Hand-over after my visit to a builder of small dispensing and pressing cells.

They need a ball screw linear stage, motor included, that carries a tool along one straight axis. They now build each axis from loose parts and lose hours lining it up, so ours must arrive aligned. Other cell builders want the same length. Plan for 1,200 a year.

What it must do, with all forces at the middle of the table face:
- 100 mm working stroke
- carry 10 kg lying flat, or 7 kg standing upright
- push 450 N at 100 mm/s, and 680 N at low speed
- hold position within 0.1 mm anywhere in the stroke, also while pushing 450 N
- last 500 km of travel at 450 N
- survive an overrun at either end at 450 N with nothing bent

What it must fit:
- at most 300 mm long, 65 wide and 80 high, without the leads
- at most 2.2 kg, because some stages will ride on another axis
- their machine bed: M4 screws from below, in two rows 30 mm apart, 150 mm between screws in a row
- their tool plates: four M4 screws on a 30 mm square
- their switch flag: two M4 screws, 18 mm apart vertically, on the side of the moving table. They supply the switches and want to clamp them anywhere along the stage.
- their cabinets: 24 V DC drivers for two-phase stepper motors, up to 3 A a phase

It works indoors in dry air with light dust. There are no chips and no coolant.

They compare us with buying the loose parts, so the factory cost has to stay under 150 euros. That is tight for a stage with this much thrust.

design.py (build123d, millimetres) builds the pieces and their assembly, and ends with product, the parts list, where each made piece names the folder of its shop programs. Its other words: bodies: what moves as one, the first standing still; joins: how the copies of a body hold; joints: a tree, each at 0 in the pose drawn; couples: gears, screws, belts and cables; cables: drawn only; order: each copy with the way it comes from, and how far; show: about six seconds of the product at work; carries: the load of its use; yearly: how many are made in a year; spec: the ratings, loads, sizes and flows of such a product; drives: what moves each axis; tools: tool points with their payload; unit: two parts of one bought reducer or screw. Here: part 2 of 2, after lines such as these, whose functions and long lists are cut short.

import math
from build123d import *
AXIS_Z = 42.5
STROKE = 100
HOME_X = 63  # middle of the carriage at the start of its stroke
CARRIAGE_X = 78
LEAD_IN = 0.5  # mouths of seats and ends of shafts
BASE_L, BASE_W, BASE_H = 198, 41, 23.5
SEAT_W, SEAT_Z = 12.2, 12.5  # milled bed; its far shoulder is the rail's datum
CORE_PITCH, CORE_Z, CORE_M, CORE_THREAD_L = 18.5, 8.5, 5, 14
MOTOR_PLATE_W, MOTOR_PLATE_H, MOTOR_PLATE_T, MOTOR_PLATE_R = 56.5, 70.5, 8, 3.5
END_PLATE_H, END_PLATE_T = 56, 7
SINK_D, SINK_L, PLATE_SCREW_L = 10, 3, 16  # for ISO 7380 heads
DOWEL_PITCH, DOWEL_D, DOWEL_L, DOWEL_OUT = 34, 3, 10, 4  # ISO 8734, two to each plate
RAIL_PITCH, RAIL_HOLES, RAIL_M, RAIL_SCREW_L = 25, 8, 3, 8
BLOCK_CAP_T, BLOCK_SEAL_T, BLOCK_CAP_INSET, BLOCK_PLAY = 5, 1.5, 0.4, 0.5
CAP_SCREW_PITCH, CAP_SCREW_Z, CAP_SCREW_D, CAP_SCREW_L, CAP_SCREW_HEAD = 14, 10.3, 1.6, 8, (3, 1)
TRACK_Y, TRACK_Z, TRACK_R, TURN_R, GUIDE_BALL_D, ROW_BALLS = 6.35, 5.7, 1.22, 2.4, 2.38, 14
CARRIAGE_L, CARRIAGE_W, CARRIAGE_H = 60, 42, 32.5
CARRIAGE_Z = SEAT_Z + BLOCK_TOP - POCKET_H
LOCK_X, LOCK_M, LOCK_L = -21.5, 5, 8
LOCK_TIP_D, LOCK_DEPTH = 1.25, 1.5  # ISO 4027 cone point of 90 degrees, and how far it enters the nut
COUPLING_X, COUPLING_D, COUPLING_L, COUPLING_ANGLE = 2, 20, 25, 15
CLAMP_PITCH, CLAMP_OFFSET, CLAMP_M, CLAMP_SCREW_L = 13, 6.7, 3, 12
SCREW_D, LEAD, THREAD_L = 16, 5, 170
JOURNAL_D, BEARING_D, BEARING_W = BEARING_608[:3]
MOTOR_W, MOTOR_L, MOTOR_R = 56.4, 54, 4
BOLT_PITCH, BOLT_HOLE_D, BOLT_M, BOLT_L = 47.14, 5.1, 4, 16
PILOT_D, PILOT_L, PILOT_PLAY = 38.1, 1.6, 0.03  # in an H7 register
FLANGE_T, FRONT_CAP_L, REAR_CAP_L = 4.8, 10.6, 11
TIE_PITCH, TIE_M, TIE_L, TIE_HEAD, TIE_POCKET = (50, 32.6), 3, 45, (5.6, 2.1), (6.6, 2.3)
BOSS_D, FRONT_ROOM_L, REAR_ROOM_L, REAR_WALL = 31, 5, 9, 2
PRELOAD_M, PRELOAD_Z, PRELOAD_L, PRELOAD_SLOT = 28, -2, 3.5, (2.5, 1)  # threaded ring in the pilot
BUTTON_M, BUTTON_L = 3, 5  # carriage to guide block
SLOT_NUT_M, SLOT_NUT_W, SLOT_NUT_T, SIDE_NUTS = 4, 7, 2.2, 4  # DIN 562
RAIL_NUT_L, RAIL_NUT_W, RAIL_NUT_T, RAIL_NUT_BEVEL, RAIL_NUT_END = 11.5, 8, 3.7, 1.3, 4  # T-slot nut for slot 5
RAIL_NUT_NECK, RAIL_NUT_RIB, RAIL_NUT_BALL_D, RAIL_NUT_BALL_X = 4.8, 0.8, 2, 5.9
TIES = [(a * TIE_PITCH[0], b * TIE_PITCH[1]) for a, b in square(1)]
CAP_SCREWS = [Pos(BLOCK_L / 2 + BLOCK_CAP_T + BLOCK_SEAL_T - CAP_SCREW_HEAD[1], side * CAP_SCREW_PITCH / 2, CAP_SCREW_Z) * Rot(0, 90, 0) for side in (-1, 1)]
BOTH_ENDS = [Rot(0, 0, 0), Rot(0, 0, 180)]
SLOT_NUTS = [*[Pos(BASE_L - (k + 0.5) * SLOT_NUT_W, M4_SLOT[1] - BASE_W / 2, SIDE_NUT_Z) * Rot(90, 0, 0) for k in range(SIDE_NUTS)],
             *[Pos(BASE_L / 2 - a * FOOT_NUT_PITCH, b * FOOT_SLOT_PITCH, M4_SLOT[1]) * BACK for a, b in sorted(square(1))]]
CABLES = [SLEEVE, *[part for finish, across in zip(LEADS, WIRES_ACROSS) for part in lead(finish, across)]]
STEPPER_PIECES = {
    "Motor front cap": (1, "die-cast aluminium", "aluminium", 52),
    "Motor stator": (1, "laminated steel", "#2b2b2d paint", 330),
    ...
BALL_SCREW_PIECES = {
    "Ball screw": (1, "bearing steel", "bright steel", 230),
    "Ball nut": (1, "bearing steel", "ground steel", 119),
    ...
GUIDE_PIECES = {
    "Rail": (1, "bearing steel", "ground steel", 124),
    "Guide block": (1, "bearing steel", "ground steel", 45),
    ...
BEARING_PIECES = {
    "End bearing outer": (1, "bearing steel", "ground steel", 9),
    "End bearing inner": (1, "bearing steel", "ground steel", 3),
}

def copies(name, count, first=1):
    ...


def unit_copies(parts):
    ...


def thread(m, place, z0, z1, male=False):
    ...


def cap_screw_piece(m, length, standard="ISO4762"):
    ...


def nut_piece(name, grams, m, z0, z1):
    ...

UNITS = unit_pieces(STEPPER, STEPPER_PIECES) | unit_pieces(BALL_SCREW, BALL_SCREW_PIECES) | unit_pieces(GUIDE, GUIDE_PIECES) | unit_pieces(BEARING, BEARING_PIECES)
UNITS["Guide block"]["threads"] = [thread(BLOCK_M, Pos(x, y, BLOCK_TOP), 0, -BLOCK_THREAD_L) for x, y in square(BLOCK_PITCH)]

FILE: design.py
UNITS["Guide block"]["threads"] += [thread(CAP_SCREW_D, end * place, CAP_SCREW_HEAD[1] - BLOCK_CAP_T - BLOCK_SEAL_T, -CAP_SCREW_L - 1) for end in BOTH_ENDS for place in CAP_SCREWS]
UNITS["Block screw"]["threads"] = [thread(CAP_SCREW_D, Pos(), 0, -CAP_SCREW_L, male=True)]
UNITS["Motor rear cap"]["threads"] = [thread(TIE_M, Pos(x, y, REAR_CAP_L - MOTOR_L), 0, -REAR_ROOM_L) for x, y in TIES]
UNITS["Motor tie screw"]["threads"] = [thread(TIE_M, Pos(), 0, -TIE_L, male=True)]
UNITS["Motor front cap"]["threads"] = [thread(PRELOAD_M, Pos(), PILOT_L, PRELOAD_Z - LEAD_IN)]
UNITS["Motor preload ring"]["threads"] = [thread(PRELOAD_M, Pos(), PRELOAD_L, 0, male=True)]
MOTOR_END, FAR_END, ABOVE, BELOW = [-1, 0, 0], [1, 0, 0], [0, 0, 1], [0, 0, -1]
CLAMP_SIDE = [0, math.sin(math.radians(COUPLING_ANGLE)), -math.cos(math.radians(COUPLING_ANGLE))]
BLACK = "#262629 anodised aluminium"
TABLE = [CARRIAGE_X, 0, CARRIAGE_Z + CARRIAGE_H]

product = {
    "name": "Ball screw linear stage 1605, 100 mm stroke",
    "yearly": 1200,
    "pieces": {
        "Base": {"folder": "base", "material": "aluminium 6063-T6", "finish": "anodised aluminium"},
        "Motor plate": {"folder": "motor_plate", "material": "mild steel", "finish": "blackened steel"},
        "End plate": {"folder": "end_plate", "material": "aluminium 6061-T6", "finish": BLACK},
        "Carriage": {"folder": "carriage", "material": "aluminium 6061-T6", "finish": BLACK},
        "Coupling": {"folder": "coupling", "material": "aluminium 6061-T6", "finish": "#2f96e6 anodised aluminium"},
        **UNITS,
        "Dowel pin": {"bought": f"hardened dowel pin {DOWEL_D} m6 x {DOWEL_L}, steel, ISO 8734", "material": "hardened steel, 60 HRC", "finish": "ground steel", "grams": 0.55},
        "Motor screw": cap_screw_piece(BOLT_M, BOLT_L),
        "Plate screw": cap_screw_piece(CORE_M, PLATE_SCREW_L, "ISO7380"),
        "Rail screw": cap_screw_piece(RAIL_M, RAIL_SCREW_L),
        "Button screw": cap_screw_piece(BUTTON_M, BUTTON_L, "ISO7380"),
        "Clamp screw": cap_screw_piece(CLAMP_M, CLAMP_SCREW_L),
        "Set screw": {"bought": f"set screw with cone point M{LOCK_M} x {LOCK_L}, ISO 4027, 45H", "material": "alloy steel", "finish": "blackened steel", "grams": 0.9,
                      "threads": [thread(LOCK_M, Pos(), 0, (LOCK_M - LOCK_TIP_D) / 2 - LOCK_L, male=True)]},
        "Spring washer": {"bought": "spring lock washer M4, DIN 7980, square section, 4.1 x 7 x 1.2", "material": "spring steel", "finish": "blackened steel", "grams": 0.19},
        "Rail nut": nut_piece("T-slot nut for profile, slot 5, M3, drop-in with ball, steel", 2.6, RAIL_M, RAIL_NUT_RIB, -RAIL_NUT_T),
        "Slot nut": nut_piece("square nut DIN 562 M4", 0.6, SLOT_NUT_M, 0, -SLOT_NUT_T),
    },
    "bodies": {
        "frame": ["Base-1"],
        "spindle": ["Ball screw-1", "Coupling-1", *copies("Clamp screw", 2), "End bearing inner-1",
                    "Motor shaft-1", *copies("Motor rotor", 2), "Motor magnet-1", *copies("Motor bearing inner", 2)],
        "carriage": ["Carriage-1", *copies("Button screw", 4), "Set screw-1", *unit_copies(GUIDE_PIECES)[1:], *unit_copies(BALL_SCREW_PIECES)[1:]],
    },
    # The clamp, set and button screws go in with threadlocker, which is listed as no join
    "joins": [
        ["Coupling-1", "Motor shaft-1", "clamp"],
        ["Coupling-1", "Ball screw-1", "clamp"],
        ["End bearing inner-1", "Ball screw-1", "press"],
        ["Motor preload ring-1", "Motor front cap-1", "glue"],  # the motor's maker sets 200 N and bonds the thread
        *[[pin, "Base-1", "press"] for pin in copies("Dowel pin", 4)],
        # The slot nuts are captive between the plates and slide freely until the user's screws draw them tight
        *[[nut, "Base-1", "rests"] for nut in copies("Slot nut", len(SLOT_NUTS))],
    ],
    # The range is the working stroke. The nut meets the coupling 10 mm before it, and the carriage the end plate 5 mm after it.
    "joints": [
        {"name": "travel", "type": "slide", "on": "frame", "moves": "carriage", "at": [CARRIAGE_X, 0, SEAT_Z + TRACK_Z], "axis": FAR_END,
         "range": [HOME_X - CARRIAGE_X, HOME_X + STROKE - CARRIAGE_X]},
        {"name": "screw", "type": "hinge", "on": "frame", "moves": "spindle", "at": [BASE_L + BEARING_W / 2, 0, AXIS_Z], "axis": FAR_END},
    ],
    "couples": [{"follows": "screw", "drive": "travel", "ratio": -360 / LEAD, "between": ["Ball screw-1", "Ball nut-1"], "unit": True}],
    # Thrust = 2 pi x 0.9 x torque / lead: 450 N from 0.4 N m at speed, 680 N from 0.6 N m below 600 rpm.
    # Lifting 10 kg at 1 m/s2 takes 0.1 N m. Upright and without current, the load can run the screw back.
    # A stall gives 1360 N; the cone holds the nut on its shoulder with 1500 N, and each dry jaw of the coupling grips with 1550 N.
    "drives": [{"joint": "travel", "by": ["Motor stator-1", "Motor rotor-1"], "rated": 450, "peak": 680, "speed": 100, "brake": False}],
    "tools": [{"on": "Carriage-1", "at": TABLE, "payload_kg": 10}],
    "carries": [{"on": ["Carriage-1"], "newtons": 100}],
    # Supply: the host's chopper driver, on 24 to 36 V DC, 2.8 A a phase, through four 20 AWG leads.
    # Phase A: red and green. Phase B: yellow and blue. Each feeds four coils through the motor's terminal ring.
    # The stage has no brake, encoder, switch or fan; the host's stop button cuts the driver's supply.
    "cables": CABLES,
    # Datum walls, dowels and the register line up the screw, so each screw is tightened once, at its step, while rail and
    # guide block are pushed against the far walls of their seats. The block runs from its transport keeper onto the rail.
    # N m: rail and button screws 1, clamp screws 1.8, set screw 2, motor screws 2.5, plate screws 5.
    "order": [
        {"put": ["Base-1"]},
        {"put": copies("Dowel pin", 2), "from": MOTOR_END, "travel": 15},
        {"put": copies("Dowel pin", 2, 3), "from": FAR_END, "travel": 15},
        *[{"put": [nut], "from": FAR_END, "travel": BASE_L} for nut in copies("Rail nut", RAIL_HOLES)],
        {"put": ["Rail-1"], "from": ABOVE, "travel": 20},
        {"put": copies("Rail screw", RAIL_HOLES), "from": ABOVE, "travel": 20},
        {"group": "motor", "steps": [
            {"put": ["Motor plate-1"]},
            {"put": unit_copies(STEPPER_PIECES), "from": MOTOR_END, "travel": 30},
            {"put": copies("Spring washer", 4), "from": MOTOR_END, "travel": 55},
            {"put": copies("Motor screw", 4), "from": MOTOR_END, "travel": 70}]},
        {"group": "drive", "steps": [
            {"put": ["Carriage-1"]},
            {"put": unit_copies(GUIDE_PIECES)[1:], "from": BELOW, "travel": 20},
            {"put": copies("Button screw", 4), "from": ABOVE, "travel": 40},
            {"put": unit_copies(BALL_SCREW_PIECES), "from": MOTOR_END, "travel": 165},
            {"put": ["Set screw-1"], "from": [0, -1, 0], "travel": 15},
            {"put": unit_copies(BEARING_PIECES), "from": FAR_END, "travel": 15},
            {"put": ["Coupling-1"], "from": MOTOR_END, "travel": 20},
            {"put": ["@motor"], "from": MOTOR_END, "travel": 20},
            {"put": copies("Clamp screw", 2), "from": CLAMP_SIDE, "travel": 25}]},
        {"put": ["@drive"], "from": MOTOR_END, "travel": 215},
        {"put": copies("Plate screw", 2), "from": MOTOR_END, "travel": 80},
        *[{"put": [nut], "from": FAR_END, "travel": BASE_L} for nut in reversed(copies("Slot nut", len(SLOT_NUTS)))],
        {"put": ["End plate-1"], "from": FAR_END, "travel": 20},
        {"put": copies("Plate screw", 2, 3), "from": FAR_END, "travel": 25},
    ],
    "show": [
        {"move": {"travel": HOME_X - CARRIAGE_X}, "seconds": 0.8},
        {"move": {"travel": HOME_X + STROKE - CARRIAGE_X}, "seconds": 2.4},
        {"move": {"travel": HOME_X + STROKE / 2 - CARRIAGE_X}, "seconds": 1.4},
        {"move": {"travel": 0}, "seconds": 1.4},
    ],
    "spec": {
        "size": [MOTOR_L + MOTOR_PLATE_T + BASE_L + END_PLATE_T, MOTOR_PLATE_W, AXIS_Z + MOTOR_W / 2],
        "grams": 2000,
        "volts": 24,
        "loads": [{"on": "Carriage-1", "newtons": 70, "way": MOTOR_END, "at": TABLE},  # 7 kg with the stage upright
                  *[{"on": "Motor plate-1", "newtons": 680, "way": way, "at": [-MOTOR_PLATE_T, 0, AXIS_Z]} for way in (MOTOR_END, FAR_END)],  # peak thrust
                  {"on": "End plate-1", "newtons": 450, "way": FAR_END, "at": [BASE_L, 0, AXIS_Z]}],  # the carriage overruns at rated thrust
    },
}
